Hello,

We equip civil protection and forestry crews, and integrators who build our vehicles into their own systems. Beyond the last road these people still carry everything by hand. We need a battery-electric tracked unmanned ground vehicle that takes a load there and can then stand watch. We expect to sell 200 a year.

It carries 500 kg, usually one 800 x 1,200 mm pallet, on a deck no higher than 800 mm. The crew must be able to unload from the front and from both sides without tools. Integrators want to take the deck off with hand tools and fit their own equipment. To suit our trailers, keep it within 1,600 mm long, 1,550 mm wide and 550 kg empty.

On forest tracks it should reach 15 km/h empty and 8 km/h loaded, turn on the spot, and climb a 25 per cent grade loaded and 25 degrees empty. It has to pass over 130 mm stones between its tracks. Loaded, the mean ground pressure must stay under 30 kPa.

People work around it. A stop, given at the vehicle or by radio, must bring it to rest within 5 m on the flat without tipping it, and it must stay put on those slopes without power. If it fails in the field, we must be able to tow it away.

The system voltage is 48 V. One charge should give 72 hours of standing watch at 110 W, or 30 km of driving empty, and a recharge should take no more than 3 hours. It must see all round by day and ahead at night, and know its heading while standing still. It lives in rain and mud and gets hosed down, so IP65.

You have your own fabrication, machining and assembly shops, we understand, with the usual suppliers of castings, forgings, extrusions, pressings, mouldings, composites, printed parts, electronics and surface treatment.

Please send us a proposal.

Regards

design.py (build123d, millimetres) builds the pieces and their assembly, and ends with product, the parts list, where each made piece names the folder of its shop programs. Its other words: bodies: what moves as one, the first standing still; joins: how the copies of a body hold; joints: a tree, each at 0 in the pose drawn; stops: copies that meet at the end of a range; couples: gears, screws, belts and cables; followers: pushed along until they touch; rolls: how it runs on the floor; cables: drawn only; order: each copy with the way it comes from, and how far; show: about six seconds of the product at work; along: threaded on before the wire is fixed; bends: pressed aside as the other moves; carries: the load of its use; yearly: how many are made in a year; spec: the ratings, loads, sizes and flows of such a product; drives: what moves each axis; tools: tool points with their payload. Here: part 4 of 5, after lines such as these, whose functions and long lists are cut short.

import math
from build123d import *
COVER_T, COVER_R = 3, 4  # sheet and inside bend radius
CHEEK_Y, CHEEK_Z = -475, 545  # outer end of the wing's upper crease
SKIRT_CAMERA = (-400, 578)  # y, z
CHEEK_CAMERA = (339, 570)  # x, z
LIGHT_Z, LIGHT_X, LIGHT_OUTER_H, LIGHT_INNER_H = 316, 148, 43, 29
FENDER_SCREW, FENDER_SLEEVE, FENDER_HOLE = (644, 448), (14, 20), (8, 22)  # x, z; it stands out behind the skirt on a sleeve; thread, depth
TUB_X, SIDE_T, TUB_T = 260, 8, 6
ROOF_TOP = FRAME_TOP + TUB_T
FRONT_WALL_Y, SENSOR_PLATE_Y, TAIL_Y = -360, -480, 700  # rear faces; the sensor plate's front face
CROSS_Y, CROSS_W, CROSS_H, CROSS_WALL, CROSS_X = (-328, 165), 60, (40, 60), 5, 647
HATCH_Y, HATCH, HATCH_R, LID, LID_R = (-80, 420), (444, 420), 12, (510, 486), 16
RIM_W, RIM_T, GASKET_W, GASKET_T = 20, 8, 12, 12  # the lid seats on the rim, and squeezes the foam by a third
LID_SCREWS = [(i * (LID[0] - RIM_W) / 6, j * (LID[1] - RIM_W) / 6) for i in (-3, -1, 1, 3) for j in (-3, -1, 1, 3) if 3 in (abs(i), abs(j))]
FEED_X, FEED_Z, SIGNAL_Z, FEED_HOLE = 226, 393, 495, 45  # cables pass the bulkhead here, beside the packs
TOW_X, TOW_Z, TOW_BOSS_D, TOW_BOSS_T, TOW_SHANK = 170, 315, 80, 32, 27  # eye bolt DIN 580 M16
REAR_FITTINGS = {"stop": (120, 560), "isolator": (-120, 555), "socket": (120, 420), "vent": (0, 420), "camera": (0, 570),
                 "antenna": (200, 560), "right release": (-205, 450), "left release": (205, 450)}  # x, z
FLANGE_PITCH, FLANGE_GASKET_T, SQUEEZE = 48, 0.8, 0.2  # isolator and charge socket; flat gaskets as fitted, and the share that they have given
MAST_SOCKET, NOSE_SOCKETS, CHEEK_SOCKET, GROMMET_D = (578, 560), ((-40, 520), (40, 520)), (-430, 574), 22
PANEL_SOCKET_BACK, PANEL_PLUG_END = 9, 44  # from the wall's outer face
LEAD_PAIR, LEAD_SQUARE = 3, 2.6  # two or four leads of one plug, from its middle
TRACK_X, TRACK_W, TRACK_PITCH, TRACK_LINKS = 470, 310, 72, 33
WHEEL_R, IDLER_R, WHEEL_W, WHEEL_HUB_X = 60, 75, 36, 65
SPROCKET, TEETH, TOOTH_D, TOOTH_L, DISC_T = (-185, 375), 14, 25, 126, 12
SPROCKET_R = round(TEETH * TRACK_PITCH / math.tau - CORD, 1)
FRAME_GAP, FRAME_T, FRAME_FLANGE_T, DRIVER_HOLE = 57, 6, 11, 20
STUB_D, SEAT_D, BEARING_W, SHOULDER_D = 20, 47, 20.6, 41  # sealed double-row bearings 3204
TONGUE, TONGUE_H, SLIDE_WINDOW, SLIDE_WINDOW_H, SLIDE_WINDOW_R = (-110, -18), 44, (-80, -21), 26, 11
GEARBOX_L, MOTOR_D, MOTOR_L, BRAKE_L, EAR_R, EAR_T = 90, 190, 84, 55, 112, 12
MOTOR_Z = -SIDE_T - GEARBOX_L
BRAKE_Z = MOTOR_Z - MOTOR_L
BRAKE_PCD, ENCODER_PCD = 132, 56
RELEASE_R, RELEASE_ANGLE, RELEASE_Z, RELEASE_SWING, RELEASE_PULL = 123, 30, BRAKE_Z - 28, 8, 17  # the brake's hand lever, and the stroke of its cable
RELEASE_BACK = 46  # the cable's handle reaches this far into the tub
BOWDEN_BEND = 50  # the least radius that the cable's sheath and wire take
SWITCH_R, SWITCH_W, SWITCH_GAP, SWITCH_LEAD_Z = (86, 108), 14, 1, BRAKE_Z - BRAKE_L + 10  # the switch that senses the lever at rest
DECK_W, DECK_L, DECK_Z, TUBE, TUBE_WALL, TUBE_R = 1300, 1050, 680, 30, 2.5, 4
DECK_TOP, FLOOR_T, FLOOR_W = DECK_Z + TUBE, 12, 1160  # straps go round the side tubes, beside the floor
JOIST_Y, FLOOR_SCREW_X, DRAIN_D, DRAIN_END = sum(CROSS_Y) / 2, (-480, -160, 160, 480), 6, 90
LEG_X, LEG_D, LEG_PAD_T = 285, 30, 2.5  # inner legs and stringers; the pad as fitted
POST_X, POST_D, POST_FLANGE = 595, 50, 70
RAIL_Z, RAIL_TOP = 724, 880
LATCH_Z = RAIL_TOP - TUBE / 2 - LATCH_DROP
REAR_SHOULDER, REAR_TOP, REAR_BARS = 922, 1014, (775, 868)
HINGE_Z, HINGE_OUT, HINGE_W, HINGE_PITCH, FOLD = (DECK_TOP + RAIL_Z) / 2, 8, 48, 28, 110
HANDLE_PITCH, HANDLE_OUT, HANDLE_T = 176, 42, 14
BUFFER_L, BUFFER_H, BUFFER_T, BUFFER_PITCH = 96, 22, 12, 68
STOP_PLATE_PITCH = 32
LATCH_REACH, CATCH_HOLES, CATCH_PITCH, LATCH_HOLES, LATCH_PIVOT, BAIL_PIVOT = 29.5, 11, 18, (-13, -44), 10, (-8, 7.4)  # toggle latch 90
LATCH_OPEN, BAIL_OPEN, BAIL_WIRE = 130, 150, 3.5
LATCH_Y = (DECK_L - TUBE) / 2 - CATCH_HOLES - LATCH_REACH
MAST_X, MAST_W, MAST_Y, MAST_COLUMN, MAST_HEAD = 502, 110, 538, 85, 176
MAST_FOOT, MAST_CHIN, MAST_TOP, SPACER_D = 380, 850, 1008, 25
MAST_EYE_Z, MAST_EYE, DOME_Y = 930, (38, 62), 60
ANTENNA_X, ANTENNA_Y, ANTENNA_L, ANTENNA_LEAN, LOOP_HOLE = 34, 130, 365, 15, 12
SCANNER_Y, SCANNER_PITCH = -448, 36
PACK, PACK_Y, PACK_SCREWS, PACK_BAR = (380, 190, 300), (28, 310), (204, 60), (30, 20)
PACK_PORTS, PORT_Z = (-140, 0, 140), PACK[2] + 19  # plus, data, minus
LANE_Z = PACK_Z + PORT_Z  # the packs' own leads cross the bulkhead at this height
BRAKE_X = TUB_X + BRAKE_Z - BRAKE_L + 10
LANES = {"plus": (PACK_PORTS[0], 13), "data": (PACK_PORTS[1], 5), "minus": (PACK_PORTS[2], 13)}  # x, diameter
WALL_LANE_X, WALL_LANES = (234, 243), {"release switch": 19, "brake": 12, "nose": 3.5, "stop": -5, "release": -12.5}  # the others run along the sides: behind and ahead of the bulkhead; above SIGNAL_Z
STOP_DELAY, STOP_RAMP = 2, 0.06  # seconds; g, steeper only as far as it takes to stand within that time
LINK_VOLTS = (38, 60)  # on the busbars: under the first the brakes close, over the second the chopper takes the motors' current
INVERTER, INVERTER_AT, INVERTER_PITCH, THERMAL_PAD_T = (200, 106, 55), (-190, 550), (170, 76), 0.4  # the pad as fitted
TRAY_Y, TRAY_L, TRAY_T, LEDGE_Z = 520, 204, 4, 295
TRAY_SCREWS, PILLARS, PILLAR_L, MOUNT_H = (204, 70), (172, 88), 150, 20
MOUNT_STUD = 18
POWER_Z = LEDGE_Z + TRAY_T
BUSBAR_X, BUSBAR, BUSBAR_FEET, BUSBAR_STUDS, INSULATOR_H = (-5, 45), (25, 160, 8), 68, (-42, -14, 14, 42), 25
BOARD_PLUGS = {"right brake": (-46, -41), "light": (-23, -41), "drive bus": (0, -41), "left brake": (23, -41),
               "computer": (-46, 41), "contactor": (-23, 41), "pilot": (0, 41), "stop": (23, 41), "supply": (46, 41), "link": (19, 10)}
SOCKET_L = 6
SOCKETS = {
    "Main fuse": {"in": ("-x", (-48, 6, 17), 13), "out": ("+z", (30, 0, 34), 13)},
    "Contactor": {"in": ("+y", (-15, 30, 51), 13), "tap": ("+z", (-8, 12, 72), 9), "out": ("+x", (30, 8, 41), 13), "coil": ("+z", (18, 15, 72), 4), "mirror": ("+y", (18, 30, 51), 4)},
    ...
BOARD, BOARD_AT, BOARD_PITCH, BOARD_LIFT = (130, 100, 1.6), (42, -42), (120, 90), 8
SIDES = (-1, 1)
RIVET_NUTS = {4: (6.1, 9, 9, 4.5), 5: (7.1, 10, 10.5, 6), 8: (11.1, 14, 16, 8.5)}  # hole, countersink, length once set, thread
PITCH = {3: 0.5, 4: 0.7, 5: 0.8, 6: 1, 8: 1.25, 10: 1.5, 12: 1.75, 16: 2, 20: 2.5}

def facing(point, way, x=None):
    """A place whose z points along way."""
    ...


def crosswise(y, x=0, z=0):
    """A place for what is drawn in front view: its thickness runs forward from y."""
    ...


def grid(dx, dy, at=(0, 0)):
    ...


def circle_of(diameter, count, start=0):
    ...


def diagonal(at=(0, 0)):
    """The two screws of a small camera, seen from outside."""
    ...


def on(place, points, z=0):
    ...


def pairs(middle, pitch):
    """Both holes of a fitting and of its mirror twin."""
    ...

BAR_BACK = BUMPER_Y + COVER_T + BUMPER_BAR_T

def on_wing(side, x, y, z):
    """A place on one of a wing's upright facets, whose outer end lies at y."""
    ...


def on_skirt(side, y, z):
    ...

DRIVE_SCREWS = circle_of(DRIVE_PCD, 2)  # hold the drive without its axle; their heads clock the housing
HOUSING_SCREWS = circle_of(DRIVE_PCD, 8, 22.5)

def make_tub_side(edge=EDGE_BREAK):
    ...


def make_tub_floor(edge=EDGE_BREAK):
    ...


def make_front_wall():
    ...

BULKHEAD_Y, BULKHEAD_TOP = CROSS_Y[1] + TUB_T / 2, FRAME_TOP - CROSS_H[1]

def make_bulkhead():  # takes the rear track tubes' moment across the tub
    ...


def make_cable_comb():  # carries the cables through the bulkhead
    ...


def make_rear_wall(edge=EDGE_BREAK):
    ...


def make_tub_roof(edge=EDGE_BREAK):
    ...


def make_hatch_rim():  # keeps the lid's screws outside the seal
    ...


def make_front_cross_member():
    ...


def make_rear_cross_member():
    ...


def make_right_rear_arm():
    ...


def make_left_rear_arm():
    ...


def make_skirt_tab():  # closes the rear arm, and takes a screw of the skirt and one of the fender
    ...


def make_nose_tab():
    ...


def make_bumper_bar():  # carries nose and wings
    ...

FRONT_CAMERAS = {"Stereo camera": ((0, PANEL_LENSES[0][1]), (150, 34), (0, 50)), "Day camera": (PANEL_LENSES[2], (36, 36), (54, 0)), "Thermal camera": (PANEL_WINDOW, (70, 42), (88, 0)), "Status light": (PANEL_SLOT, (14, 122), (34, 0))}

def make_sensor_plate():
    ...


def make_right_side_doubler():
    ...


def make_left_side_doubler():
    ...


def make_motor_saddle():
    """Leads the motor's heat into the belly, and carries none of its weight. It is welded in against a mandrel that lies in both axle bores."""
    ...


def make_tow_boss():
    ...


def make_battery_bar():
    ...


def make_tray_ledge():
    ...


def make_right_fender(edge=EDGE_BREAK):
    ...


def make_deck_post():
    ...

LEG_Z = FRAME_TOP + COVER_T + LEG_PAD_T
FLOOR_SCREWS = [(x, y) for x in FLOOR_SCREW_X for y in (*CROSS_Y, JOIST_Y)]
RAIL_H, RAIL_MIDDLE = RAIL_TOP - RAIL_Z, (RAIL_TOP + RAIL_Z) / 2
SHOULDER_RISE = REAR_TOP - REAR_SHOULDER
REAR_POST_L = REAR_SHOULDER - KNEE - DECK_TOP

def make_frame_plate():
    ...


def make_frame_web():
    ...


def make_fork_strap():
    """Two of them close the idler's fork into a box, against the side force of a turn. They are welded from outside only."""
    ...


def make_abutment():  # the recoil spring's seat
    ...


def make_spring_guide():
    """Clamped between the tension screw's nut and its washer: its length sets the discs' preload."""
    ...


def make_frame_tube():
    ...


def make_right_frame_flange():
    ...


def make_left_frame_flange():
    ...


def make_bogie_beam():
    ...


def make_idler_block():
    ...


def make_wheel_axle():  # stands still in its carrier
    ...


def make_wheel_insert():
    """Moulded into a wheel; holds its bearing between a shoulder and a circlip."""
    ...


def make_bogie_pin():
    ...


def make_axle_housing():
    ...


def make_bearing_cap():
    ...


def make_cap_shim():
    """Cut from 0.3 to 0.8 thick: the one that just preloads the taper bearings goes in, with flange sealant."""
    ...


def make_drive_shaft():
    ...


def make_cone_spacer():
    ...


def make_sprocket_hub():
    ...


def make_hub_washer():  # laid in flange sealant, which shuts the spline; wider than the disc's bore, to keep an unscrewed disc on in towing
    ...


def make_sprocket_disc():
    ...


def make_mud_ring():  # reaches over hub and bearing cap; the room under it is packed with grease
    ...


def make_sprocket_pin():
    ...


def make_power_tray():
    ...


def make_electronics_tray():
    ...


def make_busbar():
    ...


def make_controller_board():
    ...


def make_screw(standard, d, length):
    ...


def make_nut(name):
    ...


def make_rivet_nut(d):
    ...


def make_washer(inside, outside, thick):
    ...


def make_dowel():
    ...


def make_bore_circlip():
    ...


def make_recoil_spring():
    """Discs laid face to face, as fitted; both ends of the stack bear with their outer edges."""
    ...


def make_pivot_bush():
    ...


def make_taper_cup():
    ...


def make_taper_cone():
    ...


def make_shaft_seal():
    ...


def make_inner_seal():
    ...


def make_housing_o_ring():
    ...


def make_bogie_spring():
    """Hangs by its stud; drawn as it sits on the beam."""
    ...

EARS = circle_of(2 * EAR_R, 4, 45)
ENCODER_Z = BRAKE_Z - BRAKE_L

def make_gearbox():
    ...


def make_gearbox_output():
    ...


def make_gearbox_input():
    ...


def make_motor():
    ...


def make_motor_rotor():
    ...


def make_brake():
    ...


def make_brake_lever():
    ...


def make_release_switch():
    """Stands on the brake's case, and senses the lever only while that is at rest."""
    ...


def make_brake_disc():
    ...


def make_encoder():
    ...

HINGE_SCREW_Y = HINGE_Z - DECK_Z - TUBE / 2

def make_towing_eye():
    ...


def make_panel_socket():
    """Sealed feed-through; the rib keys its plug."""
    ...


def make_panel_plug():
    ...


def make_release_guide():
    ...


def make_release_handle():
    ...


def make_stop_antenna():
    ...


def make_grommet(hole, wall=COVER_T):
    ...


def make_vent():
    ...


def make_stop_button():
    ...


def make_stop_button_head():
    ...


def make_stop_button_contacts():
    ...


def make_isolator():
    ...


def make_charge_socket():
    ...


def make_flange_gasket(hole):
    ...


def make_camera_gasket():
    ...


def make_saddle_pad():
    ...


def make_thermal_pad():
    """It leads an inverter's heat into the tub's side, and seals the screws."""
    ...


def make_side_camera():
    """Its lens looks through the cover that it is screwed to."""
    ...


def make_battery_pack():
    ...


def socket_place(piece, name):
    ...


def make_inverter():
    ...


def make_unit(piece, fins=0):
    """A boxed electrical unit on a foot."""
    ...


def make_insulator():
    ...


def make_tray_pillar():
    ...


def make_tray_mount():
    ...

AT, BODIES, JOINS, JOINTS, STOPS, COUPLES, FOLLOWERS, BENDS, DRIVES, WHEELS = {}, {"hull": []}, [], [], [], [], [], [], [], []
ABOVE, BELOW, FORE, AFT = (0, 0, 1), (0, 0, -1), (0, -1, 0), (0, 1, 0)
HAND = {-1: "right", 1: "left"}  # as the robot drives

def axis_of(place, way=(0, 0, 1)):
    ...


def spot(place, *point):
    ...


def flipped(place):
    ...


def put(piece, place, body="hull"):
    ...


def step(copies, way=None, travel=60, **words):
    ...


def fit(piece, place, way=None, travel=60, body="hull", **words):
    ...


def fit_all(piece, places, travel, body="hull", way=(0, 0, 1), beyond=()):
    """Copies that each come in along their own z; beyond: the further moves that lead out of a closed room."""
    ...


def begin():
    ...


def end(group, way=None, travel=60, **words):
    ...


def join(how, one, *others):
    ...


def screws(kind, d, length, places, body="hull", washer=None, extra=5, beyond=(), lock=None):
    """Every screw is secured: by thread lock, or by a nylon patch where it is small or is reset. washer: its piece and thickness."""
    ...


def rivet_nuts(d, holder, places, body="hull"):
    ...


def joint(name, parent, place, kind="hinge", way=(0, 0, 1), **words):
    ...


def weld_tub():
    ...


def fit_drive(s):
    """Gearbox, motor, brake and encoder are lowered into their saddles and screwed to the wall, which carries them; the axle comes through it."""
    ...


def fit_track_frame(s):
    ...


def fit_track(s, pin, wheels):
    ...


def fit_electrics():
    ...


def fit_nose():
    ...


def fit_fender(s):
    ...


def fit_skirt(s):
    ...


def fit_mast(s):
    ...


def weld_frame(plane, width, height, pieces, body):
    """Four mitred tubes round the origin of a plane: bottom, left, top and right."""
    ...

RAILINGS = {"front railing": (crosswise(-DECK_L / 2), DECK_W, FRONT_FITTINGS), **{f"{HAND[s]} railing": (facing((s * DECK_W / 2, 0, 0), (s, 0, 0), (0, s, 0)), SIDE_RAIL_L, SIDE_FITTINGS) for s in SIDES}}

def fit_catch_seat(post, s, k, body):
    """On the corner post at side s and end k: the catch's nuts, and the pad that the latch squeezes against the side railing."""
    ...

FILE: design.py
def fit_deck():
    begin()
    level = DECK_Z + TUBE / 2
    front, right, rear, left = weld_frame(Pos(0, 0, level), DECK_W, DECK_L, ["Deck front tube", "Deck side tube", "Deck rear tube", "Deck side tube"], "hull")
    across = fit_all("Deck bearer", [Pos(0, y, level) for y in CROSS_Y], 60) + [fit("Deck joist", Pos(0, JOIST_Y, level), ABOVE)]
    join("weld", right, *across)
    join("weld", left, *across)
    for bearer, y in zip(across, CROSS_Y):
        for s in SIDES:
            join("weld", fit("Deck stringer", Pos(s * LEG_X, (y + JOIST_Y) / 2, level) * Rot(0, 0, 90), ABOVE), bearer, across[-1])
            join("weld", leg := fit("Deck leg", Pos(s * LEG_X, y, LEG_Z), BELOW), bearer)
            join("glue", leg, fit("Leg pad", Pos(s * LEG_X, y, LEG_Z), BELOW, 10))
    plane, x = crosswise((DECK_L - TUBE) / 2), (DECK_W - TUBE) / 2
    posts = [fit("Rear rail post", plane * Pos(s * x, DECK_TOP + REAR_POST_L / 2) * Rot(0, 0, 90) * Rot(90 + 90 * s, 0, 0), ABOVE) for s in SIDES]
    bars = [fit("Rear rail bar", plane * Pos(0, z), AFT) for z in REAR_BARS]
    top = plane * Pos(0, REAR_TOP - TUBE / 2)
    shoulders = [fit("Rear rail shoulder", plane * Pos(s * (DECK_W - SHOULDER_RISE) / 2, REAR_TOP - SHOULDER_RISE / 2) * Rot(0, 0, -45 * s) * Pos(0, -TUBE / 2), AFT) for s in SIDES]
    join("weld", fit("Rear rail top", top, AFT), *shoulders)
    for post, shoulder in zip(posts, shoulders):
        join("weld", post, rear, shoulder, *bars)
    for s, post in zip(SIDES, posts):
        fit_catch_seat(post, s, 1, "hull")
    for tube, y in zip(across, (*CROSS_Y, JOIST_Y)):
        rivet_nuts(5, tube, [Pos(x, y, DECK_TOP) for x in FLOOR_SCREW_X])
    handles = {}
    for tube, (name, (face, _, (hinge, handle, _))) in zip((front, right, left), RAILINGS.items()):
        rivet_nuts(5, tube, on(face, [(x, level) for x in pairs(hinge, HINGE_PITCH)]))
        handles[name] = fit_all("Handle", on(face, [(s * handle, level) for s in SIDES]), 40)
        screws("Cap", 6, 12, [flipped(p) for p in on(face, [(x, level) for x in pairs(handle, HANDLE_PITCH)], -TUBE_WALL)], extra=TUBE)
    end("deck", ABOVE, 100)
    screws("Cap", 10, 25, [Pos(s * POST_X, y, DECK_Z + TUBE_WALL) for s in SIDES for y in CROSS_Y])
    for bearer, y in zip(across, CROSS_Y):  # with these four screws out the deck lifts off, and the hatches lie open
        join("snap", bearer, *fit_all("Hole plug", [Pos(s * POST_X, y, DECK_TOP) for s in SIDES], 15))
    fit("Deck floor", Pos(0, 0, DECK_TOP), FORE, DECK_L)
    screws("Countersunk", 5, 25, on(Pos(0, 0, DECK_TOP), FLOOR_SCREWS, FLOOR_T))
    return handles


def fit_railing(name, handles):
    face, length, (hinge, _, buffer) = RAILINGS[name]
    kind, out = "Front" if name.startswith("front") else "Side", axis_of(face)
    plane = face * Pos(0, RAIL_MIDDLE, -TUBE / 2)
    begin()
    bottom, first, top, second = weld_frame(plane, length, RAIL_H, [f"{kind} rail bottom", f"{kind} rail post", f"{kind} rail top", f"{kind} rail post"], name)
    join("weld", fit("Rail stay", plane * Rot(0, 0, 90), out, body=name), bottom, top)
    low = RAIL_Z + TUBE / 2
    rivet_nuts(5, bottom, on(face, [(x, low) for x in pairs(hinge, HINGE_PITCH) + pairs(buffer, BUFFER_PITCH)]), name)
    buffers = fit_all("Rail buffer", on(face, [(s * buffer, low) for s in SIDES]), 20, name)
    screws("Countersunk", 5, 25, on(face, [(x, low) for x in pairs(buffer, BUFFER_PITCH)], BUFFER_T), name)
    if kind == "Side":
        stops = [face * Pos(s * (length - TUBE) / 2, RAIL_MIDDLE) * Rot(0, 0, 90 - 90 * s) for s in SIDES]
        holes = [(0, s * STOP_PLATE_PITCH / 2) for s in SIDES]
        rivet_nuts(4, top, on(face, [(s * (LATCH_Y + x), LATCH_Z) for s in SIDES for x in LATCH_HOLES]), name)
        for post, stop in zip((first, second), stops):
            rivet_nuts(4, post, on(stop, holes), name)
        fit_all("Rail stop", stops, 20, name)
        screws("Button", 4, 12, [p for stop in stops for p in on(stop, holes, COVER_T)], name)
    else:
        for s, post in zip(SIDES, (first, second)):
            fit_catch_seat(post, s, -1, name)
    hinges = on(face, [(s * hinge, HINGE_Z) for s in SIDES])
    for place in hinges:
        step([put("Hinge deck leaf", place), put("Hinge rail leaf", place, name)], out, 20)
    screws("Countersunk", 5, 16, [p for place in hinges for p in on(place, [(s * HINGE_PITCH / 2, HINGE_SCREW_Y) for s in SIDES], 6)], name)
    end(name, out, 80)
    screws("Countersunk", 5, 16, [p for place in hinges for p in on(place, [(s * HINGE_PITCH / 2, -HINGE_SCREW_Y) for s in SIDES], 6)])
    STOPS.append({"joint": name, "at": FOLD, "between": [buffers[0], handles[0]]})


def fit_latches():
    """A latch at each end of a side railing; the front catches ride on the front railing."""
    held = {name: [] for name in RAILINGS}
    for s in SIDES:
        name = f"{HAND[s]} railing"
        for k, where in ((-1, "front"), (1, "rear")):
            latch = facing((s * DECK_W / 2, k * LATCH_Y, LATCH_Z), (s, 0, 0), (0, k, 0))
            lever, bail, post = f"{HAND[s]} {where} latch", f"{HAND[s]} {where} bail", "front railing" if k < 0 else "hull"
            parts = [put("Latch base", latch, name), put("Latch lever", latch, lever), put("Latch bail", latch, bail)]
            catch = fit("Latch catch", latch * Pos(LATCH_REACH, 0), (s, 0, 0), 20, post)
            heads = screws("Button", 4, 12, on(latch, [(LATCH_REACH + CATCH_HOLES, j * CATCH_PITCH / 2) for j in SIDES], 1.5), post)
            step(parts, path=[[0, k * 4, 0], [s * 30, 0, 0]])
            screws("Button", 4, 12, on(latch, [(x, 0) for x in LATCH_HOLES], 1.5), name)
            joint(lever, name, latch * Pos(0, 0, LATCH_PIVOT), way=(0, 1, 0), range=[0, LATCH_OPEN])
            joint(bail, lever, latch * Pos(BAIL_PIVOT[0], 0, BAIL_PIVOT[1]), way=(0, -1, 0), range=[0, BAIL_OPEN])
            frame = [copy for copy in BODIES[name] if copy.startswith(("Side rail top", "Side rail post"))]
            FOLLOWERS.append({"joint": bail, "between": [parts[2], catch, *heads, *frame], "toward": -1})  # a finger keeps the bail down
            for railing in {name, post} - {"hull"}:
                held[railing].append((lever, [parts[2], catch]))
    for name, (face, _, _) in RAILINGS.items():
        opened = {lever: LATCH_OPEN for lever, _ in held[name]}
        JOINTS.insert(0, {"name": name, "type": "hinge", "on": "hull", "moves": name, "at": spot(face, 0, HINGE_Z, HINGE_OUT), "axis": list(axis_of(face, (1, 0, 0))),
                          "range": [0, FOLD], "after": opened, "holds_by": held[name][0][1]})


def lay_out():
    weld_tub()
    pins = {s: fit_drive(s) for s in SIDES}
    fit_electrics()
    for s in SIDES:
        fit_fender(s)
        fit_track(s, pins[s], fit_track_frame(s))
    fit_nose()
    for s in SIDES:
        fit_skirt(s)
    for y in HATCH_Y:
        join("glue", "Tub roof-1", fit("Lid gasket", Pos(0, y, ROOF_TOP + (RIM_T - GASKET_T) / 2), ABOVE))  # self-adhesive; at its free thickness
        fit("Lid", Pos(0, y, ROOF_TOP + RIM_T), ABOVE)
        screws("Button", 6, 10, on(Pos(0, y, ROOF_TOP), LID_SCREWS, RIM_T + COVER_T))
    for s in SIDES:
        fit_mast(s)
    for name, handles in fit_deck().items():
        fit_railing(name, handles)
    fit_latches()
    wire_up()


# ---- Cables, but for the loop at the outer antenna. Cameras, lamp, brakes, their switches and encoders come with their leads moulded on, and plug in at the far end

CABLES = []
PLUS, MINUS, PHASE, SIGNAL = "red rubber", "black rubber", "orange rubber", "black plastic"
SOCKET_BACK = TAIL_Y + FLANGE_GASKET_T - 40


def cable(d, finish, *corners, ends=("hull", "hull"), bend=None):
    """Straight runs between corners, which are rounded to the radius bend, or to a little over three diameters. ends: the bodies that it is fast to."""
    points = [Vector(*p) for p in corners]
    ways = [(b - a).normalized() for a, b in zip(points, points[1:])]
    marks = [(points[0], ways[0])]
    for corner, before, after in zip(points[1:], ways, ways[1:]):
        if (turn := before.get_angle(after)) > 0.5:
            setback = (bend or 3.3 * d) * math.tan(math.radians(turn / 2))
            marks += [(corner - before * setback, before), (corner + after * setback, after)]
    marks.append((points[-1], ways[-1]))
    bodies = [ends[0], *["hull"] * (len(marks) - 2), ends[1]]
    CABLES.append({"d": d, "finish": finish, "through": [[body, [round(v, 2) for v in point], [round(v, 4) for v in way]] for body, (point, way) in zip(bodies, marks)]})


def plug(piece, name, straight=None, copy=0):
    """Where a cable leaves a socket, and its first corner, this far on."""
    place = AT[piece][copy] * socket_place(piece, name)
    return [spot(place, 0, 0, SOCKET_L + run) for run in ((0, straight) if straight else (0,))]


def board_plug(name, z):
    x, y, low = spot(AT["Controller board"][0], *BOARD_PLUGS[name], BOARD[2] + 10)
    return [(x, y, low), (x, y, z)]


def stud(bar, k, z=None):
    """On a busbar's stud, and the corner above it."""
    x, y, top = BUSBAR_X[bar], TRAY_Y + BUSBAR_STUDS[k], POWER_Z + INSULATOR_H + BUSBAR[2] + 7
    return [(x, y, top), (x, y, z)] if z else [(x, y, top + 1)]


def wall_lane(s, name, start, stop):
    """Forward along one side of the tub, clear of the packs and their screws."""
    (behind, ahead), z = WALL_LANE_X, SIGNAL_Z + WALL_LANES[name]
    return [(s * behind, start, z), (s * behind, BULKHEAD_Y - 25, z), (s * ahead, BULKHEAD_Y - 85, z), (s * ahead, stop, z)]


def wire_power():
    for lane, finish in (("plus", PLUS), ("data", SIGNAL), ("minus", MINUS)):
        x, d = LANES[lane]
        cable(d, finish, (x, PACK_Y[0] + 30, LANE_Z), (x, PACK_Y[1] - 30, LANE_Z))
    fuse, minus = plug("Main fuse", "in", 56), stud(1, 3)[0]
    down = lambda s, z: [(s * (PACK_PORTS[2] + 16), PACK_Y[1], LANE_Z), (s * 200, PACK_Y[1], LANE_Z), (s * 200, fuse[0][1], LANE_Z), (s * 200, fuse[0][1], z)]
    cable(13, PLUS, *down(-1, fuse[0][2]), fuse[0])
    cable(13, MINUS, *down(1, 352), (200, minus[1], 352), (82, minus[1], 352), minus)
    switch_x, switch_z = REAR_FITTINGS["isolator"]
    isolator = lambda dx, y, low: [(switch_x + dx, y, switch_z - 32), (switch_x + dx, y, low)]
    cable(13, PLUS, *plug("Main fuse", "out", 106), *isolator(18, 662, 445)[::-1])
    cable(13, PLUS, *isolator(-18, 672, 350), *plug("Contactor", "in", 14)[::-1])
    cable(13, PLUS, *plug("Contactor", "out"), *stud(0, 3))
    upper, lower = (FEED_Z + 8, 5), (FEED_Z - 8, -30)  # height, and where the cable rises to its inverter
    for copy, feeds in enumerate(((("plus", 0, 2, *upper), ("minus", 1, 0, *lower)), (("plus", 0, 1, *lower), ("minus", 1, 2, *upper)))):
        for pole, bar, k, z, rise in feeds:
            (x, y, high), = plug("Inverter", pole, copy=copy)
            cable(13, (PLUS, MINUS)[bar], *stud(bar, k, z), (x, stud(bar, k)[0][1], z), (x, rise, z), (x, rise, high), (x, y, high))
    x, z = REAR_FITTINGS["socket"]
    cable(9, PLUS, *plug("Contactor", "tap", 33), *plug("Auxiliary fuses", "in", 75)[::-1])
    (u, v, low), = plug("Auxiliary fuses", "charge")
    cable(9, PLUS, (u, v, low), (u, v, z + 8), (x - 10, v, z + 8), (x - 10, SOCKET_BACK, z + 8))
    cable(9, MINUS, *stud(1, 3, z - 8), (x + 10, 606, z - 8), (x + 10, SOCKET_BACK, z - 8))
    cable(5, PLUS, *plug("Auxiliary fuses", "converter", 63), *plug("Converter", "plus", 49)[::-1])
    back = plug("Converter", "minus", 22)
    cable(5, MINUS, *stud(1, 1, 358), (*back[1][:2], 358), *back[::-1])
    for name, piece, run in (("computer", "Computer", 34), ("radio", "Radio", 50), ("switch", "Ethernet switch", 32.5)):
        source = plug("Converter", name, run)
        (x, y, z), = plug(piece, "power")
        across = [(x, *source[1][1:])] if x != source[1][0] else []
        cable(SOCKETS[piece]["power"][2], SIGNAL, *source, *across, (x, source[1][1], z), (x, y, z))
    source, inlet = plug("Converter", "board", 20), plug("Supply buffer", "in")[0]
    cable(7, SIGNAL, *source, (source[1][0], *inlet[1:]), inlet)
    outlet = plug("Supply buffer", "out", 95)
    cable(7, SIGNAL, *outlet, (*outlet[1][:2], 548), *board_plug("supply", 548)[::-1])
    cable(4, SIGNAL, *plug("Supply buffer", "relay"), *plug("Safety relay", "supply"))
    for bar, pole in enumerate(("plus", "minus")):  # the chopper lies on the inverters' side of fuse, isolator and contactor
        socket, = plug("Brake chopper", pole)
        cable(9, (PLUS, MINUS)[bar], *stud(bar, 3, socket[2]), (BUSBAR_X[bar], *socket[1:]), socket)
    socket, = plug("Brake chopper", "link")
    cable(5, SIGNAL, *board_plug("link", 543), (-150, 612, 543), (*socket[:2], 500), socket)


def wire_drives():
    y, z = SPROCKET
    for copy, s in enumerate(SIDES):
        at = lambda along: s * (TUB_X + along)
        for k in (-1, 0, 1):
            start, = plug("Inverter", f"phase {k}", copy=copy)
            cable(13, PHASE, start, (at(MOTOR_Z - 44), *start[1:]), (at(MOTOR_Z - 44), start[1], z + 104))
        start, corner = plug("Inverter", "winding", 45, copy)
        cable(4, SIGNAL, start, corner, (at(MOTOR_Z - 44), corner[1], z + 98), (at(MOTOR_Z - 44), y + 34, z + 98))
        cable(5, SIGNAL, *plug("Inverter", "encoder", 175, copy), (at(ENCODER_Z - 8), y, z + 90), (at(ENCODER_Z - 8), y, z + 23))
        x, lane = s * BRAKE_X, wall_lane(s, "brake", 428, -78)
        cable(5, SIGNAL, *board_plug(f"{HAND[s]} brake", 570), (*lane[0][:2], 570), *lane, (x, *lane[-1][1:]), (x, y, lane[-1][2]), (x, y, z + 74))
        start, = plug("Safety relay", f"{HAND[s]} inverter")
        socket, lane = plug("Inverter", "stop", 29, copy), wall_lane(s, "stop", start[1], -58)
        cable(4, SIGNAL, start, *lane, (socket[1][0], *lane[-1][1:]), *socket[::-1])
        start, = plug("Safety relay", f"{HAND[s]} release")
        switch = [spot(AT["Release switch"][copy] * Rot(0, 0, RELEASE_ANGLE), r, 0, SWITCH_LEAD_Z) for r in (RELEASE_R, SWITCH_R[1])]
        lane = wall_lane(s, "release switch", start[1], switch[0][1])[2:]  # it passes the grommet inside the others, and then lies on top of them
        cable(4, SIGNAL, start, (s * FEED_X, *start[1:]), (s * FEED_X, BULKHEAD_Y - 20, SIGNAL_Z + 14), *lane, (*switch[0][:2], lane[-1][2]), *switch)
        u, v = REAR_FITTINGS[f"{HAND[s]} release"]  # a Bowden cable; its sheath ends at the brake's bracket
        tip = spot(AT["Brake lever"][copy] * Rot(0, 0, RELEASE_ANGLE), RELEASE_R, 0, RELEASE_Z + 3)
        lane = wall_lane(s, "release", 560, 50)
        cable(5, SIGNAL, (u, TAIL_Y - RELEASE_BACK, v), (u, 625, v), *lane, (lane[-1][0], -10, tip[2]), (lane[-1][0], *tip[1:]), tip,
              ends=(f"{HAND[s]} release", f"{HAND[s]} brake lever"), bend=BOWDEN_BEND)
    cable(5, SIGNAL, *board_plug("drive bus", LANE_Z), (0, 375, LANE_Z), (0, PACK_Y[1] + 30, LANE_Z))
    cable(5, SIGNAL, (0, PACK_Y[0] - 30, LANE_Z), (0, -40, LANE_Z), (0, -110, LANE_Z + 25), (-110, -110, LANE_Z + 25), *plug("Inverter", "bus in", 30)[::-1])
    cable(5, SIGNAL, *plug("Inverter", "bus link", 30), (-110, -260, 575), (110, -260, 575), *plug("Inverter", "bus link", 30, 1)[::-1])


def wire_controls():
    x, z = REAR_FITTINGS["stop"]
    socket, = plug("Safety relay", "button")
    cable(6, SIGNAL, (x - 15, socket[1], z), (*socket[:2], z), socket)
    socket = plug("Safety relay", "board", 22)
    cable(6, SIGNAL, *board_plug("stop", z + 14), (*socket[1][:2], z + 14), *socket[::-1])
    start, socket = plug("Contactor", "mirror", 50), plug("Safety relay", "mirror", 44)
    cable(4, SIGNAL, *start, (*start[1][:2], socket[1][2]), *socket[::-1])
    x, z = REAR_FITTINGS["antenna"]
    cable(3, SIGNAL, *plug("Safety relay", "antenna", 40), (x, 650, 500), (x, 650, z), (x, TAIL_Y - 14, z))
    x, z = REAR_FITTINGS["socket"]
    cable(4, SIGNAL, *board_plug("pilot", 537), (x, 636, 537), (x, 636, z + 18), (x, SOCKET_BACK, z + 18))
    cable(4, SIGNAL, *board_plug("contactor", 524), (-28, 638, 524), (-28, 638, 397), *plug("Contactor", "coil", 20)[::-1])
    cable(4, SIGNAL, *board_plug("computer", 512), *plug("Computer", "board"))
    cable(6, SIGNAL, *plug("Computer", "switch"), *plug("Ethernet switch", "computer"))
    cable(6, SIGNAL, *plug("Radio", "switch", 21), *plug("Ethernet switch", "radio", 21)[::-1])
    cable(4, SIGNAL, *plug("Computer", "receiver", 100), *plug("Satellite receiver", "computer", 15)[::-1])
    x, z = REAR_FITTINGS["camera"]
    cable(4, SIGNAL, (x, TAIL_Y - TUB_T - FLANGE_GASKET_T - 26, z), (x, 645, z), *plug("Computer", "rear camera", 22)[::-1])


def wire_nose():
    (light_x, z), (hub_x, _) = NOSE_SOCKETS
    for s, x, start in ((-1, light_x, board_plug("light", 585)), (1, hub_x, plug("Ethernet switch", "hub", 72))):
        lane = wall_lane(s, "nose", 452, -78)
        cable(8, SIGNAL, *start, (*lane[0][:2], 585), *lane, (s * 60, *lane[-1][1:]), (s * 60, -200, lane[-1][2]), (x, -300, z), (x, FRONT_WALL_Y - TUB_T + PANEL_SOCKET_BACK, z))
    hub, plugged = plug("Sensor hub", "switch", 36), FRONT_WALL_Y - TUB_T - PANEL_PLUG_END
    cable(8, SIGNAL, (hub_x, plugged, z), (hub_x, hub[1][1], z), *hub[::-1])
    cable(8, SIGNAL, (light_x, plugged, z), (light_x, hub[1][1], z), (light_x, hub[1][1], LIGHT_Z), (light_x, BAR_BACK + 40, LIGHT_Z))
    for name, ((x, z), _, _) in FRONT_CAMERAS.items():
        (u, v, low), = plug("Sensor hub", name)
        over = [(u, v, low + 30), (x, v, z)] if abs(x - u) > 30 else [(u, v, z)]
        cable(SOCKETS["Sensor hub"][name][2], SIGNAL, (u, v, low), *over, (x, -445, z), (x, SENSOR_PLATE_Y, z))
    cable(5, SIGNAL, *plug("Sensor hub", "Scanner", 164), (0, SCANNER_Y, 590), (0, SCANNER_Y, ROOF_TOP))
    y, z = CHEEK_SOCKET
    for s in SIDES:
        for cover, dy, face in (("skirt", LEAD_PAIR, on_skirt(s, *SKIRT_CAMERA)), ("wing", -LEAD_PAIR, on_wing(s, CHEEK_CAMERA[0], CHEEK_Y, CHEEK_CAMERA[1]))):
            back = [spot(face, 0, 0, -COVER_T - 26 - run) for run in (25, 0)]
            cable(4, SIGNAL, *plug("Sensor hub", f"{HAND[s]} {cover}", 130), (s * 215, y + dy, z), (s * (TUB_X - PANEL_SOCKET_BACK), y + dy, z))
            cable(4, SIGNAL, (s * (TUB_X + PANEL_PLUG_END), y + dy, z), (s * (TUB_X + PANEL_PLUG_END + 18), y + dy, z), *back)


def wire_masts():
    y, z = MAST_SOCKET

    def hole(s, i, j):
        return (y + i * LEAD_SQUARE, z + j * LEAD_SQUARE) if s < 0 else (y + i * LEAD_PAIR, z)

    def lead(d, s, i, j, inside, dx, high, *outside):
        """To one contact of the mast's socket; from its plug through grommet and column."""
        at = hole(s, i, j)
        cable(d, SIGNAL, *inside, (s * 222, *at), (s * (TUB_X - PANEL_SOCKET_BACK), *at))
        cable(d, SIGNAL, (s * (TUB_X + PANEL_PLUG_END), *at), (s * (MAST_X + dx), *at), (s * (MAST_X + dx), at[0], high), *outside)

    for s, source in ((-1, "Computer"), (1, "Ethernet switch")):
        start = plug(source, "mast camera", 25)
        lead(4, s, -1, -1, [*start, (start[1][0], *hole(s, -1, -1))], 12, MAST_EYE_Z - 34)
        start = plug("Satellite receiver", f"{HAND[s]} dome", 64 if s < 0 else 22)
        lead(3, s, 1, 1, [*start, *[(start[1][0], *hole(s, 1, 1))] * (s > 0)], 4, 700, (s * MAST_X, MAST_Y + DOME_Y, 850), (s * MAST_X, MAST_Y + DOME_Y, MAST_TOP - 14))
    head_y = MAST_Y + ANTENNA_Y
    x = -MAST_X + ANTENNA_X
    lead(3, -1, 1, -1, plug("Radio", "inner antenna", 48), 20, 880, (x, head_y, 880), (x, head_y, MAST_TOP - 12))
    whip = spot(AT["Antenna"][0] * Pos(0, 0, 20) * Rot(0, ANTENNA_LEAN, 0), -9.5, 0, 72)
    lead(3, -1, -1, 1, plug("Radio", "outer antenna", 52), -14, 870, (-MAST_X, head_y, 870), (-MAST_X, head_y, MAST_TOP + 55), (-MAST_X - 8, head_y, MAST_TOP + 88), (whip[0] + 16, head_y, whip[2] + 8), whip)


def wire_up():
    wire_power()
    wire_drives()
    wire_controls()
    wire_nose()
    wire_masts()


# ---- Pieces

STEEL, TUBE_STEEL, SHEET, BAR = "structural steel S355", "mild steel S235", "aluminium 5052-H32", "aluminium 6061-T6"
GREY, OLIVE, BLACK = "#45464b paint", "#5d6b52 paint", "#222325 paint"


def made(material, finish, *names):
    return {name: {"folder": name.lower().replace(" ", "_"), "material": material, "finish": finish} for name in names}


def bought(name, material, finish, grams, *threads, **words):
    return {"bought": name, "material": material, "finish": finish, "grams": grams, **({"threads": [t for group in threads for t in group]} if threads else {}), **words}


def tapped(d, points, start, stop, male=False, pitch=None):
    return [{"male": male, "d": d, "pitch": pitch or PITCH[d], "from": [x, y, start], "to": [x, y, stop]} for x, y in points]


CENTRE = [(0, 0)]
GEARBOX = "two-stage planetary gearbox 15:1, 380 N m rated, 700 N m peak, hollow output splined JIS D 2001 42 x 32 x 1.25"
MOTOR = "permanent-magnet pancake motor 48 V 4 kW, 0.13 N m/A, 28 N m at 220 A rated (S2, 20 min), 45 N m peak, 4400 rpm, with winding sensor"
BRAKE = "spring-applied brake 32 N m, 24 V 40 W, bore 24, with hand release lever for a cable and a two-channel inductive switch on that lever"
ENCODER = "magnetic rotor encoder, sin/cos, 5 V"
TAPER = "single-row taper roller bearing 30209 A, 45 x 85, greased"
HINGE = "polyamide hinge 48 x 66 with stainless pin"
LATCH = "toggle latch 90 x 30, wire bail, zinc steel, 1000 N"
RELEASE = "sealed turn-to-lock T-handle for a Bowden cable, M16 x 1.5, 300 N"
WHEEL_BEARING = "double-row angular contact ball bearing 3204-2RS C3, 20 x 47 x 20.6"
STOP = "sealed emergency stop button for a 22 hole, mushroom 40, two NC contacts, IP67"
POLES = {"Signal": "12 poles 5 A", "Mast": "8 poles and three coaxial contacts"}
PIECES = {
    **made(SHEET, GREY, "Tub floor", "Tub side", "Front wall", "Bulkhead", "Rear wall", "Tub roof", "Sensor plate", "Bumper bar", "Tray ledge", "Skirt tab", "Nose tab", "Right side doubler", "Left side doubler", "Hatch rim", "Motor saddle"),
    **made(BAR, GREY, "Battery bar", "Front cross member", "Rear cross member", "Right rear arm", "Left rear arm", "Tow boss", "Mast bar", "Mast spacer"),
    **made(STEEL, BLACK, "Frame plate", "Frame web", "Abutment", "Fork strap", "Frame tube", "Right frame flange", "Left frame flange", "Sprocket disc", "Sprocket pin", "Mud ring"),
    **made(SHEET, GREY, "Right skirt", "Left skirt", "Right wing", "Left wing", "Wing bracket", "Right fender", "Left fender", "Nose", "Visor", "Camera panel", "Lid",
           "Radio mast front", "Camera mast front", "Mast outer side", "Mast inner side", "Mast doubler", "Mast back"),
    **made(SHEET, "aluminium", "Power tray", "Electronics tray", "Cap shim"),
    **made(BAR, "#1f2022 anodised", "Bogie beam", "Idler block", "Slide block", "Deck post"),
    **made(BAR, "aluminium", "Wheel insert"),
    **made(STEEL, OLIVE, "Deck front tube", "Deck rear tube", "Deck side tube", "Deck bearer", "Deck joist", "Deck stringer", "Deck leg"),
    **made(TUBE_STEEL, OLIVE, "Front rail top", "Front rail bottom", "Front rail post", "Side rail top",
           "Side rail bottom", "Side rail post", "Rail stay", "Rear rail post", "Rear rail shoulder", "Rear rail top", "Rear rail bar"),
    **made(SHEET, OLIVE, "Rail stop"),
    **made("alloy steel 42CrMo4", "ground steel", "Drive shaft"),
    **made("alloy steel 42CrMo4", "zinc steel", "Wheel axle", "Spring guide"),
    **made("steel C45", "zinc steel", "Sprocket hub", "Bearing cap", "Bogie pin"),
    **made(STEEL, "zinc steel", "Hub washer"),
    **made(STEEL, "blackened steel", "Cone spacer"),
    **made("ductile iron", BLACK, "Axle housing"),
    **made("PA6-GF30", "#3a3a38 plastic", "Road wheel", "Idler wheel"),
    **made("acetal (POM)", "black plastic", "Rail buffer", "Cable comb"),
    **made("plywood", "#6b4a44 paint", "Deck floor"),
    **made("foam", "black rubber", "Lid gasket"),
    **made("copper", "tin", "Busbar"),
    **made("FR4", "green", "Controller board"),
    "Track": bought(f"corded rubber track {TRACK_W} x {TRACK_PITCH} x {TRACK_LINKS}, two rows of drive lugs", "rubber NR", "black rubber", 30000),
    "Gearbox": bought(GEARBOX, "steel", "dark grey paint", 9500, tapped(10, HOUSING_SCREWS, -SIDE_T, -26), tapped(8, DRIVE_SCREWS, -SIDE_T, -26), tapped(8, EARS, MOTOR_Z, MOTOR_Z + EAR_T)),
    "Gearbox output": bought(GEARBOX, "steel", "steel", 1100),
    "Gearbox input": bought(GEARBOX, "steel", "steel", 250),
    "Motor": bought(MOTOR, "aluminium", "black paint", 8200, tapped(6, circle_of(BRAKE_PCD, 3, 30), BRAKE_Z, BRAKE_Z + 14)),
    "Motor rotor": bought(MOTOR, "steel", "steel", 3600),
    "Brake": bought(BRAKE, "steel", "zinc steel", 4200, tapped(4, circle_of(ENCODER_PCD, 2), ENCODER_Z, ENCODER_Z + 10)),
    "Brake disc": bought(BRAKE, "steel", "black linings", 415),
    "Brake lever": bought(BRAKE, "steel", "zinc steel", 130),
    "Release switch": bought(BRAKE, "PA6-GF30", "yellow plastic", 20),
    "Encoder": bought(ENCODER, "aluminium", "aluminium", 60),
    "Encoder magnet": bought(ENCODER, "steel", "steel", 12),
    "Taper bearing cup": bought(TAPER, "bearing steel 100Cr6", "ground steel", 158),
    "Taper bearing cone": bought(TAPER, "bearing steel 100Cr6", "ground steel", 322),
    "Shaft seal": bought("cassette seal 60 x 80 x 10 with three mud lips, nbr", "rubber NBR", "black rubber", 75),
    "Inner seal": bought("rotary shaft seal 52 x 72 x 8, type A, nbr", "rubber NBR", "black rubber", 35),
    "Housing O-ring": {"bought": "ORING 190x3", "material": "rubber NBR"},
    "Bearing inner ring": bought(WHEEL_BEARING, "bearing steel 100Cr6", "ground steel", 50),
    "Bearing outer ring": bought(WHEEL_BEARING, "bearing steel 100Cr6", "ground steel", 110),
    "Bore circlip": bought("bore circlip DIN 472 47 x 1.75, groove 49.5 x 1.85", "spring steel", "blackened spring steel", 6.5, flexible=True),
    "Hub cap": bought("sealing hub cap 47, nbr over a steel cup", "rubber NBR", "dark grey rubber", 24),
    "Frame dowel": {"bought": "ISO2338 10x24"},
    "Pivot bush": bought("flanged plain bush 25 x 28 x 21.5, flange 35, plastic", "acetal", "grey plastic", 5),
    "Bogie spring": bought("rubber buffer 25 x 25, one stud M6", "rubber NR", "black rubber", 22, tapped(6, CENTRE, 0, FRAME_T, True)),
    "Recoil spring": bought("stack of 20 disc springs DIN 2093 A, 50 x 25.4 x 3, face to face, 82 free, 12000 N, zinc flake", "spring steel", "zinc steel", 686),
    "Bonded seal": bought("bonded seal M10, 10.7 x 16 x 1.5, nitrile, 400 bar", "zinc steel", "zinc steel", 1),
    **{f"Rivet nut M{d}": bought(f"blind rivet nut M{d}, countersunk head, sheet {grip}, steel", "zinc steel", "zinc steel", grams, tapped(d, CENTRE, RIVET_NUTS[d][3] - RIVET_NUTS[d][2], -RIVET_NUTS[d][2]))
       for d, grip, grams in ((4, "1.5-3.5", 1.2), (5, "1.5-4", 1.8), (8, "4.5-6.5", 6))},
    "Hole plug": bought("hole plug 20 mm, flat head 24, panel 0.8 to 3.2", "PA6", "black plastic", 1.3, flexible=True),
    "Rail pad": {"bought": "FOOT 10x3"},
    "Leg pad": {"bought": "FOOT 30x3"},
    "Skirt sleeve": bought("spacer sleeve 8.4 x 14 x 12, stainless", "stainless steel 304", "stainless steel", 9),
    "Fender sleeve": bought("spacer sleeve 8.4 x 14 x 20, stainless", "stainless steel 304", "stainless steel", 15),
    "Washer M20": {"bought": "ISO7089 M20", "finish": "stainless steel"},
    "Washer M12": {"bought": "ISO7089 M12", "finish": "stainless steel"},
    "Washer M8": {"bought": "ISO7089 M8", "finish": "stainless steel"},
    "Wheel washer": bought("heavy washer 8.4 x 26 x 3", "steel", "zinc steel", 11),
    "Clinch nut M5": {"bought": "CLINCH M5"},
    "Board standoff": {"bought": "STANDOFF M3x12"},
    "Hinge deck leaf": bought(HINGE, "PA6-GF30", "black plastic", 22),
    "Hinge rail leaf": bought(HINGE, "PA6-GF30", "black plastic", 14),
    "Handle": bought("bow handle, 176 between M6 holes", "aluminium", "black paint", 115, tapped(6, [(s * HANDLE_PITCH / 2, 0) for s in SIDES], 0, 14)),
    "Latch base": bought(LATCH, "zinc steel", "zinc steel", 16),
    "Latch lever": bought(LATCH, "zinc steel", "zinc steel", 22),
    "Latch bail": bought(LATCH, "zinc steel", "zinc steel", 9),
    "Latch catch": bought("slotted keeper for a wire-bail toggle latch, 1500 N", "zinc steel", "zinc steel", 8),
    "Towing eye": bought("eye bolt DIN580 M16, 700 kg", "steel", "zinc steel", 290, tapped(16, CENTRE, 0, -TOW_SHANK, True)),
    **{f"{kind} socket": bought(f"keyed feed-through socket M20 x 1.5, {poles}, IP68", "brass", "nickel", 32, tapped(20, CENTRE, 0, -PANEL_SOCKET_BACK, True, 1.5), tapped(18, CENTRE, 8, 18, True, 1)) for kind, poles in POLES.items()},
    **{f"{kind} plug": bought(f"keyed cable plug with coupling nut M18 x 1, {poles}, IP68", "PA6", "black plastic", 26, tapped(18, CENTRE, 8, 18, False, 1)) for kind, poles in POLES.items()},
    "Release guide": bought(RELEASE, "brass", "nickel", 75, tapped(16, CENTRE, 0, -RELEASE_BACK, True, 1.5)),
    "Release handle": bought(RELEASE, "PA6-GF30", "red plastic", 35),
    "Stop antenna": bought("puck antenna 868 MHz, stud M16 x 1.5, IP67", "ASA", "black plastic", 40, tapped(16, CENTRE, 0, -14, True, 1.5)),
    "Antenna grommet": bought("rubber grommet for a 12 hole in 3 mm", "rubber EPDM", "black rubber", 1),
    "Grommet": bought("rubber grommet for a 22 hole in 3 mm", "rubber EPDM", "black rubber", 3),
    "Feed grommet": bought("rubber grommet for a 45 hole in 6 mm", "rubber EPDM", "black rubber", 10),
    "Vent": bought("membrane vent plug M12 x 1.5, IP68", "PA6", "black plastic", 3, tapped(12, CENTRE, 0, -10, True, 1.5)),
    "Stop button": bought(STOP, "PA6", "yellow plastic", 14, tapped(22, CENTRE, -0.5, -12, True, 1.5)),
    "Stop button head": bought(STOP, "PA6", "red plastic", 14),
    "Stop button nut": bought(STOP, "PA6", "grey plastic", 4, tapped(22, CENTRE, 0, 6, False, 1.5)),
    "Stop button contacts": bought(STOP, "PA6", "grey plastic", 28),
    "Isolator": bought("battery isolator switch 60 V 400 A", "PA6-GF30", "red plastic", 330, tapped(5, grid(FLANGE_PITCH, FLANGE_PITCH), -TUB_T, -TUB_T - 12)),

    "Charge socket": bought("charge socket 60 V 80 A with cap and pilot contact, IP67", "PA6-GF30", "black plastic", 190),
    "Isolator gasket": bought("flange gasket 62 x 62 x 1 for panel switches", "rubber EPDM", "black rubber", 4),
    "Socket gasket": bought("flange gasket 62 x 62 x 1 for panel sockets", "rubber EPDM", "black rubber", 2),
    "Camera gasket": bought("flange gasket 56 x 34 x 1 for a fisheye camera", "rubber EPDM", "black rubber", 1),
    "Thermal pad": bought("thermal pad 200 x 106 x 0.5, 3 W/mK", "silicone", "grey rubber", 28),
    "Saddle pad": bought("self-adhesive soft thermal gap pad 155 x 20 x 5, 6 W/mK, for 10 to 50 per cent of squeeze", "silicone", "grey rubber", 46),
    "Side camera": bought("fisheye camera 12 V 2 W, IP69K", "aluminium", "black plastic", 45, tapped(4, diagonal(), 0, -9)),
    "Stereo camera": bought("stereo camera 12 V 4 W, IP67", "aluminium", "grey plastic", 380),
    "Day camera": bought("day camera 12 V 2 W, IP67", "aluminium", "grey plastic", 110),
    "Thermal camera": bought("thermal camera 640 x 512, 12 V 3 W, IP67", "aluminium", "black plastic", 260),
    "Status light": bought("LED status strip 12 V 2 W, IP67", "PC", "white plastic", 70),
    "Light bar": bought("LED light bar 24 V 36 W, IP68", "aluminium", "chrome", 720),
    "Scanner": bought("lidar scanner 24 V 15 W, IP68", "aluminium", "dark grey paint", 500, tapped(4, grid(SCANNER_PITCH, SCANNER_PITCH), 0, 9)),
    "Mast camera": bought("mast camera 3 W, 12 V or power over Ethernet, with hanger, IP67", "aluminium", "black plastic", 210, tapped(4, [(s * 17, 28) for s in SIDES], MAST_TOP - COVER_T, MAST_TOP - COVER_T - 10)),
    "Satellite dome": bought("GNSS antenna, stud M16", "ASA", "#8d8f98 plastic", 230, tapped(16, CENTRE, 0, -14, True)),
    "Antenna": bought("rod antenna 2.4 GHz on a gooseneck, stud M12", "glass fibre", "#3c3d42 plastic", 130, tapped(12, CENTRE, 0, -12, True)),
    "Battery pack": bought("lithium-ion battery pack 51.2 V 100 Ah with management board, protection and thermistors", "aluminium", "dark blue paint", 44000),
    "Inverter": bought("motor inverter 48 V, phases 220 A lasting and 400 A peak, battery 95 A lasting and 150 A peak, CAN, safe torque off, stop input with its ramp set to "
                       + f"{STOP_RAMP} g, steeper only to stand within {STOP_DELAY} s, and braking that holds the busbars over {LINK_VOLTS[0]} V if the packs drop out",
                       "aluminium", "black paint", 2000, tapped(6, grid(*INVERTER_PITCH), 0, 12)),
    "Brake chopper": bought(f"brake chopper with its resistor, {LINK_VOLTS[1]} V 200 A, 20 kJ a stop, and a link contact 6 A that opens under {LINK_VOLTS[0]} V", "aluminium", "aluminium", 1300),
    "Main fuse": bought("fuse 250 A 80 V in its holder", "PA6-GF30", "black plastic", 190),
    "Auxiliary fuses": bought("holder with fuse 100 A and self-resetting breaker 15 A, 80 V", "PA6-GF30", "black plastic", 90),
    "Contactor": bought("sealed contactor 500 A, coil 24 V 0.4 A, with mirror contact and precharge resistor", "PA6-GF30", "black plastic", 480),
    "Converter": bought("DC-DC converter 48 V to 24 V 15 A, four outputs with electronic fuses", "aluminium", "aluminium", 750),
    "Supply buffer": bought("supercapacitor buffer 24 V 6 A, 600 J", "aluminium", "grey paint", 420),
    "Safety relay": bought(f"two-channel safety relay with radio stop receiver, three inputs and contacts 6 A delayed by {STOP_DELAY} s, 24 V 4 W, PL d", "aluminium", "yellow paint", 260),
    "Computer": bought("fanless autonomy computer 24 V 50 W, with 12 V outputs for cameras and receiver", "aluminium", "black paint", 1500),
    "Radio": bought("mesh radio 2.4 GHz, 24 V 12 W", "aluminium", "olive paint", 330),
    "Ethernet switch": bought("Ethernet switch, 8 ports, 24 V 4 W, with power over Ethernet 60 W", "aluminium", "grey paint", 190),
    "Satellite receiver": bought("two-antenna GNSS receiver with inertial unit, 12 V 2 W", "aluminium", "red paint", 60),
    "Sensor hub": bought("camera hub, 10 ports, powered over Ethernet, 12 V and 24 V out, IP67", "aluminium", "black paint", 340),
    "Insulator": bought("standoff insulator M6 x 25", "bakelite", "red plastic", 25, tapped(6, CENTRE, 0, 11), tapped(6, CENTRE, INSULATOR_H, INSULATOR_H - 11)),
    "Tray pillar": bought("hexagon standoff M6 x 150", "aluminium", "aluminium", 57, tapped(6, CENTRE, 0, 20), tapped(6, CENTRE, PILLAR_L, PILLAR_L - 20)),
    "Tray mount": bought("rubber buffer mount 20 x 20 M6, two studs 18 mm", "rubber NR", "black rubber", 23, tapped(6, CENTRE, 0, -MOUNT_STUD, True), tapped(6, CENTRE, MOUNT_H, MOUNT_H + MOUNT_STUD, True)),
}
PIECES["Slide block"]["threads"] = [{"male": False, "d": 20, "pitch": PITCH[20], "from": [TONGUE[0], 0, 0], "to": [SLIDE_WINDOW[0], 0, 0]}]


def tracks(right, left):
    """Both sprockets at these angles, with the road wheels that roll along."""
    return {name: round(angle * ratio) for hand, angle in (("right", right), ("left", left))
            for name, ratio in [(f"{hand} sprocket", 1)] + [(f"{hand} road wheel {k} {side}", SPROCKET_R / WHEEL_R) for k in (1, 2, 3, 4) for side in ("inner", "outer") if (k, side) != (1, "outer")]}


if __name__ == "__main__":
    lay_out()
    copies = lambda piece, name: [place * piece for place in AT[name]]
    assembly = Compound(children=[
        *copies(make_tub_floor(), "Tub floor"),  # Tub floor
        *copies(make_bulkhead(), "Bulkhead"),  # Bulkhead
        *copies(make_front_wall(), "Front wall"),  # Front wall
        *copies(make_rear_wall(), "Rear wall"),  # Rear wall
        *copies(make_battery_bar(), "Battery bar"),  # Battery bar
        *copies(make_motor_saddle(), "Motor saddle"),  # Motor saddle
        *copies(make_tub_side(), "Tub side"),  # Tub side
        *copies(make_sensor_plate(), "Sensor plate"),  # Sensor plate
        *copies(make_bumper_bar(), "Bumper bar"),  # Bumper bar
        *copies(make_front_cross_member(), "Front cross member"),  # Front cross member
        *copies(make_rear_cross_member(), "Rear cross member"),  # Rear cross member
        *copies(make_tray_ledge(), "Tray ledge"),  # Tray ledge
        *copies(make_right_rear_arm(), "Right rear arm"),  # Right rear arm
        *copies(make_skirt_tab(), "Skirt tab"),  # Skirt tab
        *copies(make_nose_tab(), "Nose tab"),  # Nose tab
        *copies(make_right_side_doubler(), "Right side doubler"),  # Right side doubler
        *copies(make_left_side_doubler(), "Left side doubler"),  # Left side doubler
        *copies(make_left_rear_arm(), "Left rear arm"),  # Left rear arm
        *copies(make_tow_boss(), "Tow boss"),  # Tow boss
        *copies(make_tub_roof(), "Tub roof"),  # Tub roof
        *copies(make_hatch_rim(), "Hatch rim"),  # Hatch rim
        *copies(make_rivet_nut(8), "Rivet nut M8"),  # Rivet nut M8
        *copies(make_dowel(), "Frame dowel"),  # Frame dowel
        *copies(make_saddle_pad(), "Saddle pad"),  # Saddle pad
        *copies(make_gearbox(), "Gearbox"),  # Gearbox
        *copies(make_gearbox_output(), "Gearbox output"),  # Gearbox output
        *copies(make_gearbox_input(), "Gearbox input"),  # Gearbox input
        *copies(make_motor(), "Motor"),  # Motor
        *copies(make_motor_rotor(), "Motor rotor"),  # Motor rotor
        *copies(make_screw("ISO4762", 8, 25), "Cap screw M8x25, thread lock"),  # Cap screw M8x25, thread lock
        *copies(make_brake(), "Brake"),  # Brake
        *copies(make_brake_disc(), "Brake disc"),  # Brake disc
        *copies(make_brake_lever(), "Brake lever"),  # Brake lever
        *copies(make_release_switch(), "Release switch"),  # Release switch
        *copies(make_screw("ISO4762", 6, 65), "Cap screw M6x65, thread lock"),  # Cap screw M6x65, thread lock
        *copies(make_washer(10.04, 20, 8), "Encoder magnet"),  # Encoder magnet
        *copies(make_encoder(), "Encoder"),  # Encoder
        *copies(make_screw("ISO7380", 4, 10), "Button screw M4x10, nylon patch"),  # Button screw M4x10, nylon patch
        *copies(make_screw("ISO4762", 8, 40), "Cap screw M8x40, thread lock"),  # Cap screw M8x40, thread lock
        *copies(make_axle_housing(), "Axle housing"),  # Axle housing
        *copies(make_taper_cup(), "Taper bearing cup"),  # Taper bearing cup
        *copies(make_drive_shaft(), "Drive shaft"),  # Drive shaft
        *copies(make_taper_cone(), "Taper bearing cone"),  # Taper bearing cone
        *copies(make_cone_spacer(), "Cone spacer"),  # Cone spacer
        *copies(make_cap_shim(), "Cap shim"),  # Cap shim
        *copies(make_bearing_cap(), "Bearing cap"),  # Bearing cap
        *copies(make_shaft_seal(), "Shaft seal"),  # Shaft seal
        *copies(make_inner_seal(), "Inner seal"),  # Inner seal
        *copies(make_screw("ISO4762", 6, 25), "Cap screw M6x25, thread lock"),  # Cap screw M6x25, thread lock
        *copies(make_housing_o_ring(), "Housing O-ring"),  # Housing O-ring
        *copies(make_washer(10.7, 16, 1.5), "Bonded seal"),  # Bonded seal
        *copies(make_screw("ISO4762", 10, 60), "Cap screw M10x60, thread lock"),  # Cap screw M10x60, thread lock
        *copies(make_sprocket_hub(), "Sprocket hub"),  # Sprocket hub
        *copies(make_hub_washer(), "Hub washer"),  # Hub washer
        *copies(make_screw("ISO4017", 16, 40), "Hexagon screw M16x40, thread lock"),  # Hexagon screw M16x40, thread lock
        *copies(make_sprocket_disc(), "Sprocket disc"),  # Sprocket disc
        *copies(make_sprocket_pin(), "Sprocket pin"),  # Sprocket pin
        *copies(make_mud_ring(), "Mud ring"),  # Mud ring
        *copies(make_screw("ISO4017", 12, 25), "Hexagon screw M12x25, thread lock"),  # Hexagon screw M12x25, thread lock
        *copies(make_thermal_pad(), "Thermal pad"),  # Thermal pad
        *copies(make_inverter(), "Inverter"),  # Inverter
        *copies(make_screw("ISO4762", 6, 16), "Cap screw M6x16, thread lock"),  # Cap screw M6x16, thread lock
        *copies(make_panel_socket(), "Mast socket"),  # Mast socket
        *copies(make_panel_plug(), "Mast plug"),  # Mast plug
        *copies(make_panel_socket(), "Signal socket"),  # Signal socket
        *copies(make_panel_plug(), "Signal plug"),  # Signal plug
        *copies(make_stop_button(), "Stop button"),  # Stop button
        *copies(make_stop_button_head(), "Stop button head"),  # Stop button head
        *copies(make_washer(22, 29, 6), "Stop button nut"),  # Stop button nut
        *copies(make_stop_button_contacts(), "Stop button contacts"),  # Stop button contacts
        *copies(make_flange_gasket(25), "Isolator gasket"),  # Isolator gasket
        *copies(make_isolator(), "Isolator"),  # Isolator
        *copies(make_screw("ISO4762", 5, 16), "Cap screw M5x16, nylon patch"),  # Cap screw M5x16, nylon patch
        *copies(make_flange_gasket(47.5), "Socket gasket"),  # Socket gasket
        *copies(make_charge_socket(), "Charge socket"),  # Charge socket
        *copies(make_screw("ISO7380", 4, 10), "Button screw M4x10, thread lock"),  # Button screw M4x10, thread lock
        *copies(make_vent(), "Vent"),  # Vent
        *copies(make_stop_antenna(), "Stop antenna"),  # Stop antenna
        *copies(make_release_guide(), "Release guide"),  # Release guide
        *copies(make_release_handle(), "Release handle"),  # Release handle
        *copies(make_unit("Safety relay"), "Safety relay"),  # Safety relay
        *copies(make_unit("Supply buffer"), "Supply buffer"),  # Supply buffer
        *copies(make_unit("Brake chopper", fins=6), "Brake chopper"),  # Brake chopper
        *copies(make_camera_gasket(), "Camera gasket"),  # Camera gasket
        *copies(make_side_camera(), "Side camera"),  # Side camera
        *copies(make_screw("ISO7380", 4, 12), "Button screw M4x12, nylon patch"),  # Button screw M4x12, nylon patch
        *copies(make_towing_eye(), "Towing eye"),  # Towing eye
        *copies(make_power_tray(), "Power tray"),  # Power tray
        *copies(make_insulator(), "Insulator"),  # Insulator
        *copies(make_tray_pillar(), "Tray pillar"),  # Tray pillar
        *copies(make_screw("ISO7380", 6, 12), "Button screw M6x12, thread lock"),  # Button screw M6x12, thread lock
        *copies(make_busbar(), "Busbar"),  # Busbar
        *copies(make_washer(8.4, 16, 1.6), "Washer M8"),  # Washer M8
        *copies(make_screw("ISO4017", 8, 20), "Hexagon screw M8x20, thread lock"),  # Hexagon screw M8x20, thread lock
        *copies(make_unit("Main fuse"), "Main fuse"),  # Main fuse
        *copies(make_screw("ISO7380", 4, 8), "Button screw M4x8, nylon patch"),  # Button screw M4x8, nylon patch
        *copies(make_unit("Contactor"), "Contactor"),  # Contactor
        *copies(make_unit("Auxiliary fuses"), "Auxiliary fuses"),  # Auxiliary fuses
        *copies(make_unit("Converter", fins=6), "Converter"),  # Converter
        *copies(make_tray_mount(), "Tray mount"),  # Tray mount
        *copies(make_electronics_tray(), "Electronics tray"),  # Electronics tray
        *copies(make_washer(3, 4.2, TRAY_T + BOARD_LIFT), "Board standoff"),  # Board standoff
        *copies(make_unit("Computer", fins=10), "Computer"),  # Computer
        *copies(make_unit("Radio"), "Radio"),  # Radio
        *copies(make_unit("Ethernet switch"), "Ethernet switch"),  # Ethernet switch
        *copies(make_unit("Satellite receiver"), "Satellite receiver"),  # Satellite receiver
        *copies(make_controller_board(), "Controller board"),  # Controller board
        *copies(make_screw("ISO7380", 3, 6), "Button screw M3x6, nylon patch"),  # Button screw M3x6, nylon patch
        *copies(make_nut("ISO7040 M6"), "Lock nut M6"),  # Lock nut M6
        *copies(make_grommet(FEED_HOLE, TUB_T), "Feed grommet"),  # Feed grommet
        *copies(make_cable_comb(), "Cable comb"),  # Cable comb
        *copies(make_screw("ISO4762", 5, 12), "Cap screw M5x12, nylon patch"),  # Cap screw M5x12, nylon patch
        *copies(make_battery_pack(), "Battery pack"),  # Battery pack
        *copies(make_screw("ISO4762", 8, 20), "Cap screw M8x20, thread lock"),  # Cap screw M8x20, thread lock
        *copies(make_right_fender(), "Right fender"),  # Right fender
        *copies(make_washer(8.4, *FENDER_SLEEVE), "Fender sleeve"),  # Fender sleeve
        *copies(make_deck_post(), "Deck post"),  # Deck post
        *copies(make_screw("ISO4762", 10, 25), "Cap screw M10x25, thread lock"),  # Cap screw M10x25, thread lock
        *copies(make_frame_web(), "Frame web"),  # Frame web
        *copies(make_abutment(), "Abutment"),  # Abutment
        *copies(make_frame_plate(), "Frame plate"),  # Frame plate
        *copies(make_frame_tube(), "Frame tube"),  # Frame tube
        *copies(make_fork_strap(), "Fork strap"),  # Fork strap
        *copies(make_right_frame_flange(), "Right frame flange"),  # Right frame flange
        *copies(make_left_frame_flange(), "Left frame flange"),  # Left frame flange
        *copies(make_bogie_spring(), "Bogie spring"),  # Bogie spring
        *copies(make_bogie_beam(), "Bogie beam"),  # Bogie beam
        *copies(make_pivot_bush(), "Pivot bush"),  # Pivot bush
        *copies(make_wheel_axle(), "Wheel axle"),  # Wheel axle
        *copies(make_wheel_insert(), "Wheel insert"),  # Wheel insert
        *copies(make_washer(STUB_D, 29, BEARING_W), "Bearing inner ring"),  # Bearing inner ring
        *copies(make_washer(29.1, SEAT_D, BEARING_W), "Bearing outer ring"),  # Bearing outer ring
        *copies(make_bore_circlip(), "Bore circlip"),  # Bore circlip
        *copies(make_bogie_pin(), "Bogie pin"),  # Bogie pin
        *copies(make_screw("ISO4762", 5, 10), "Cap screw M5x10, nylon patch"),  # Cap screw M5x10, nylon patch
        *copies(make_idler_block(), "Idler block"),  # Idler block
        *copies(make_washer(13, 24, 2.5), "Washer M12"),  # Washer M12
        *copies(make_screw("ISO4017", 12, 90), "Hexagon screw M12x90, for a lock nut"),  # Hexagon screw M12x90, for a lock nut
        *copies(make_nut("ISO7040 M12"), "Lock nut M12"),  # Lock nut M12
        *copies(make_washer(21, 37, 3), "Washer M20"),  # Washer M20
        *copies(make_screw("ISO4017", 20, 200), "Hexagon screw M20x200, nylon patch"),  # Hexagon screw M20x200, nylon patch
        *copies(make_recoil_spring(), "Recoil spring"),  # Recoil spring
        *copies(make_spring_guide(), "Spring guide"),  # Spring guide
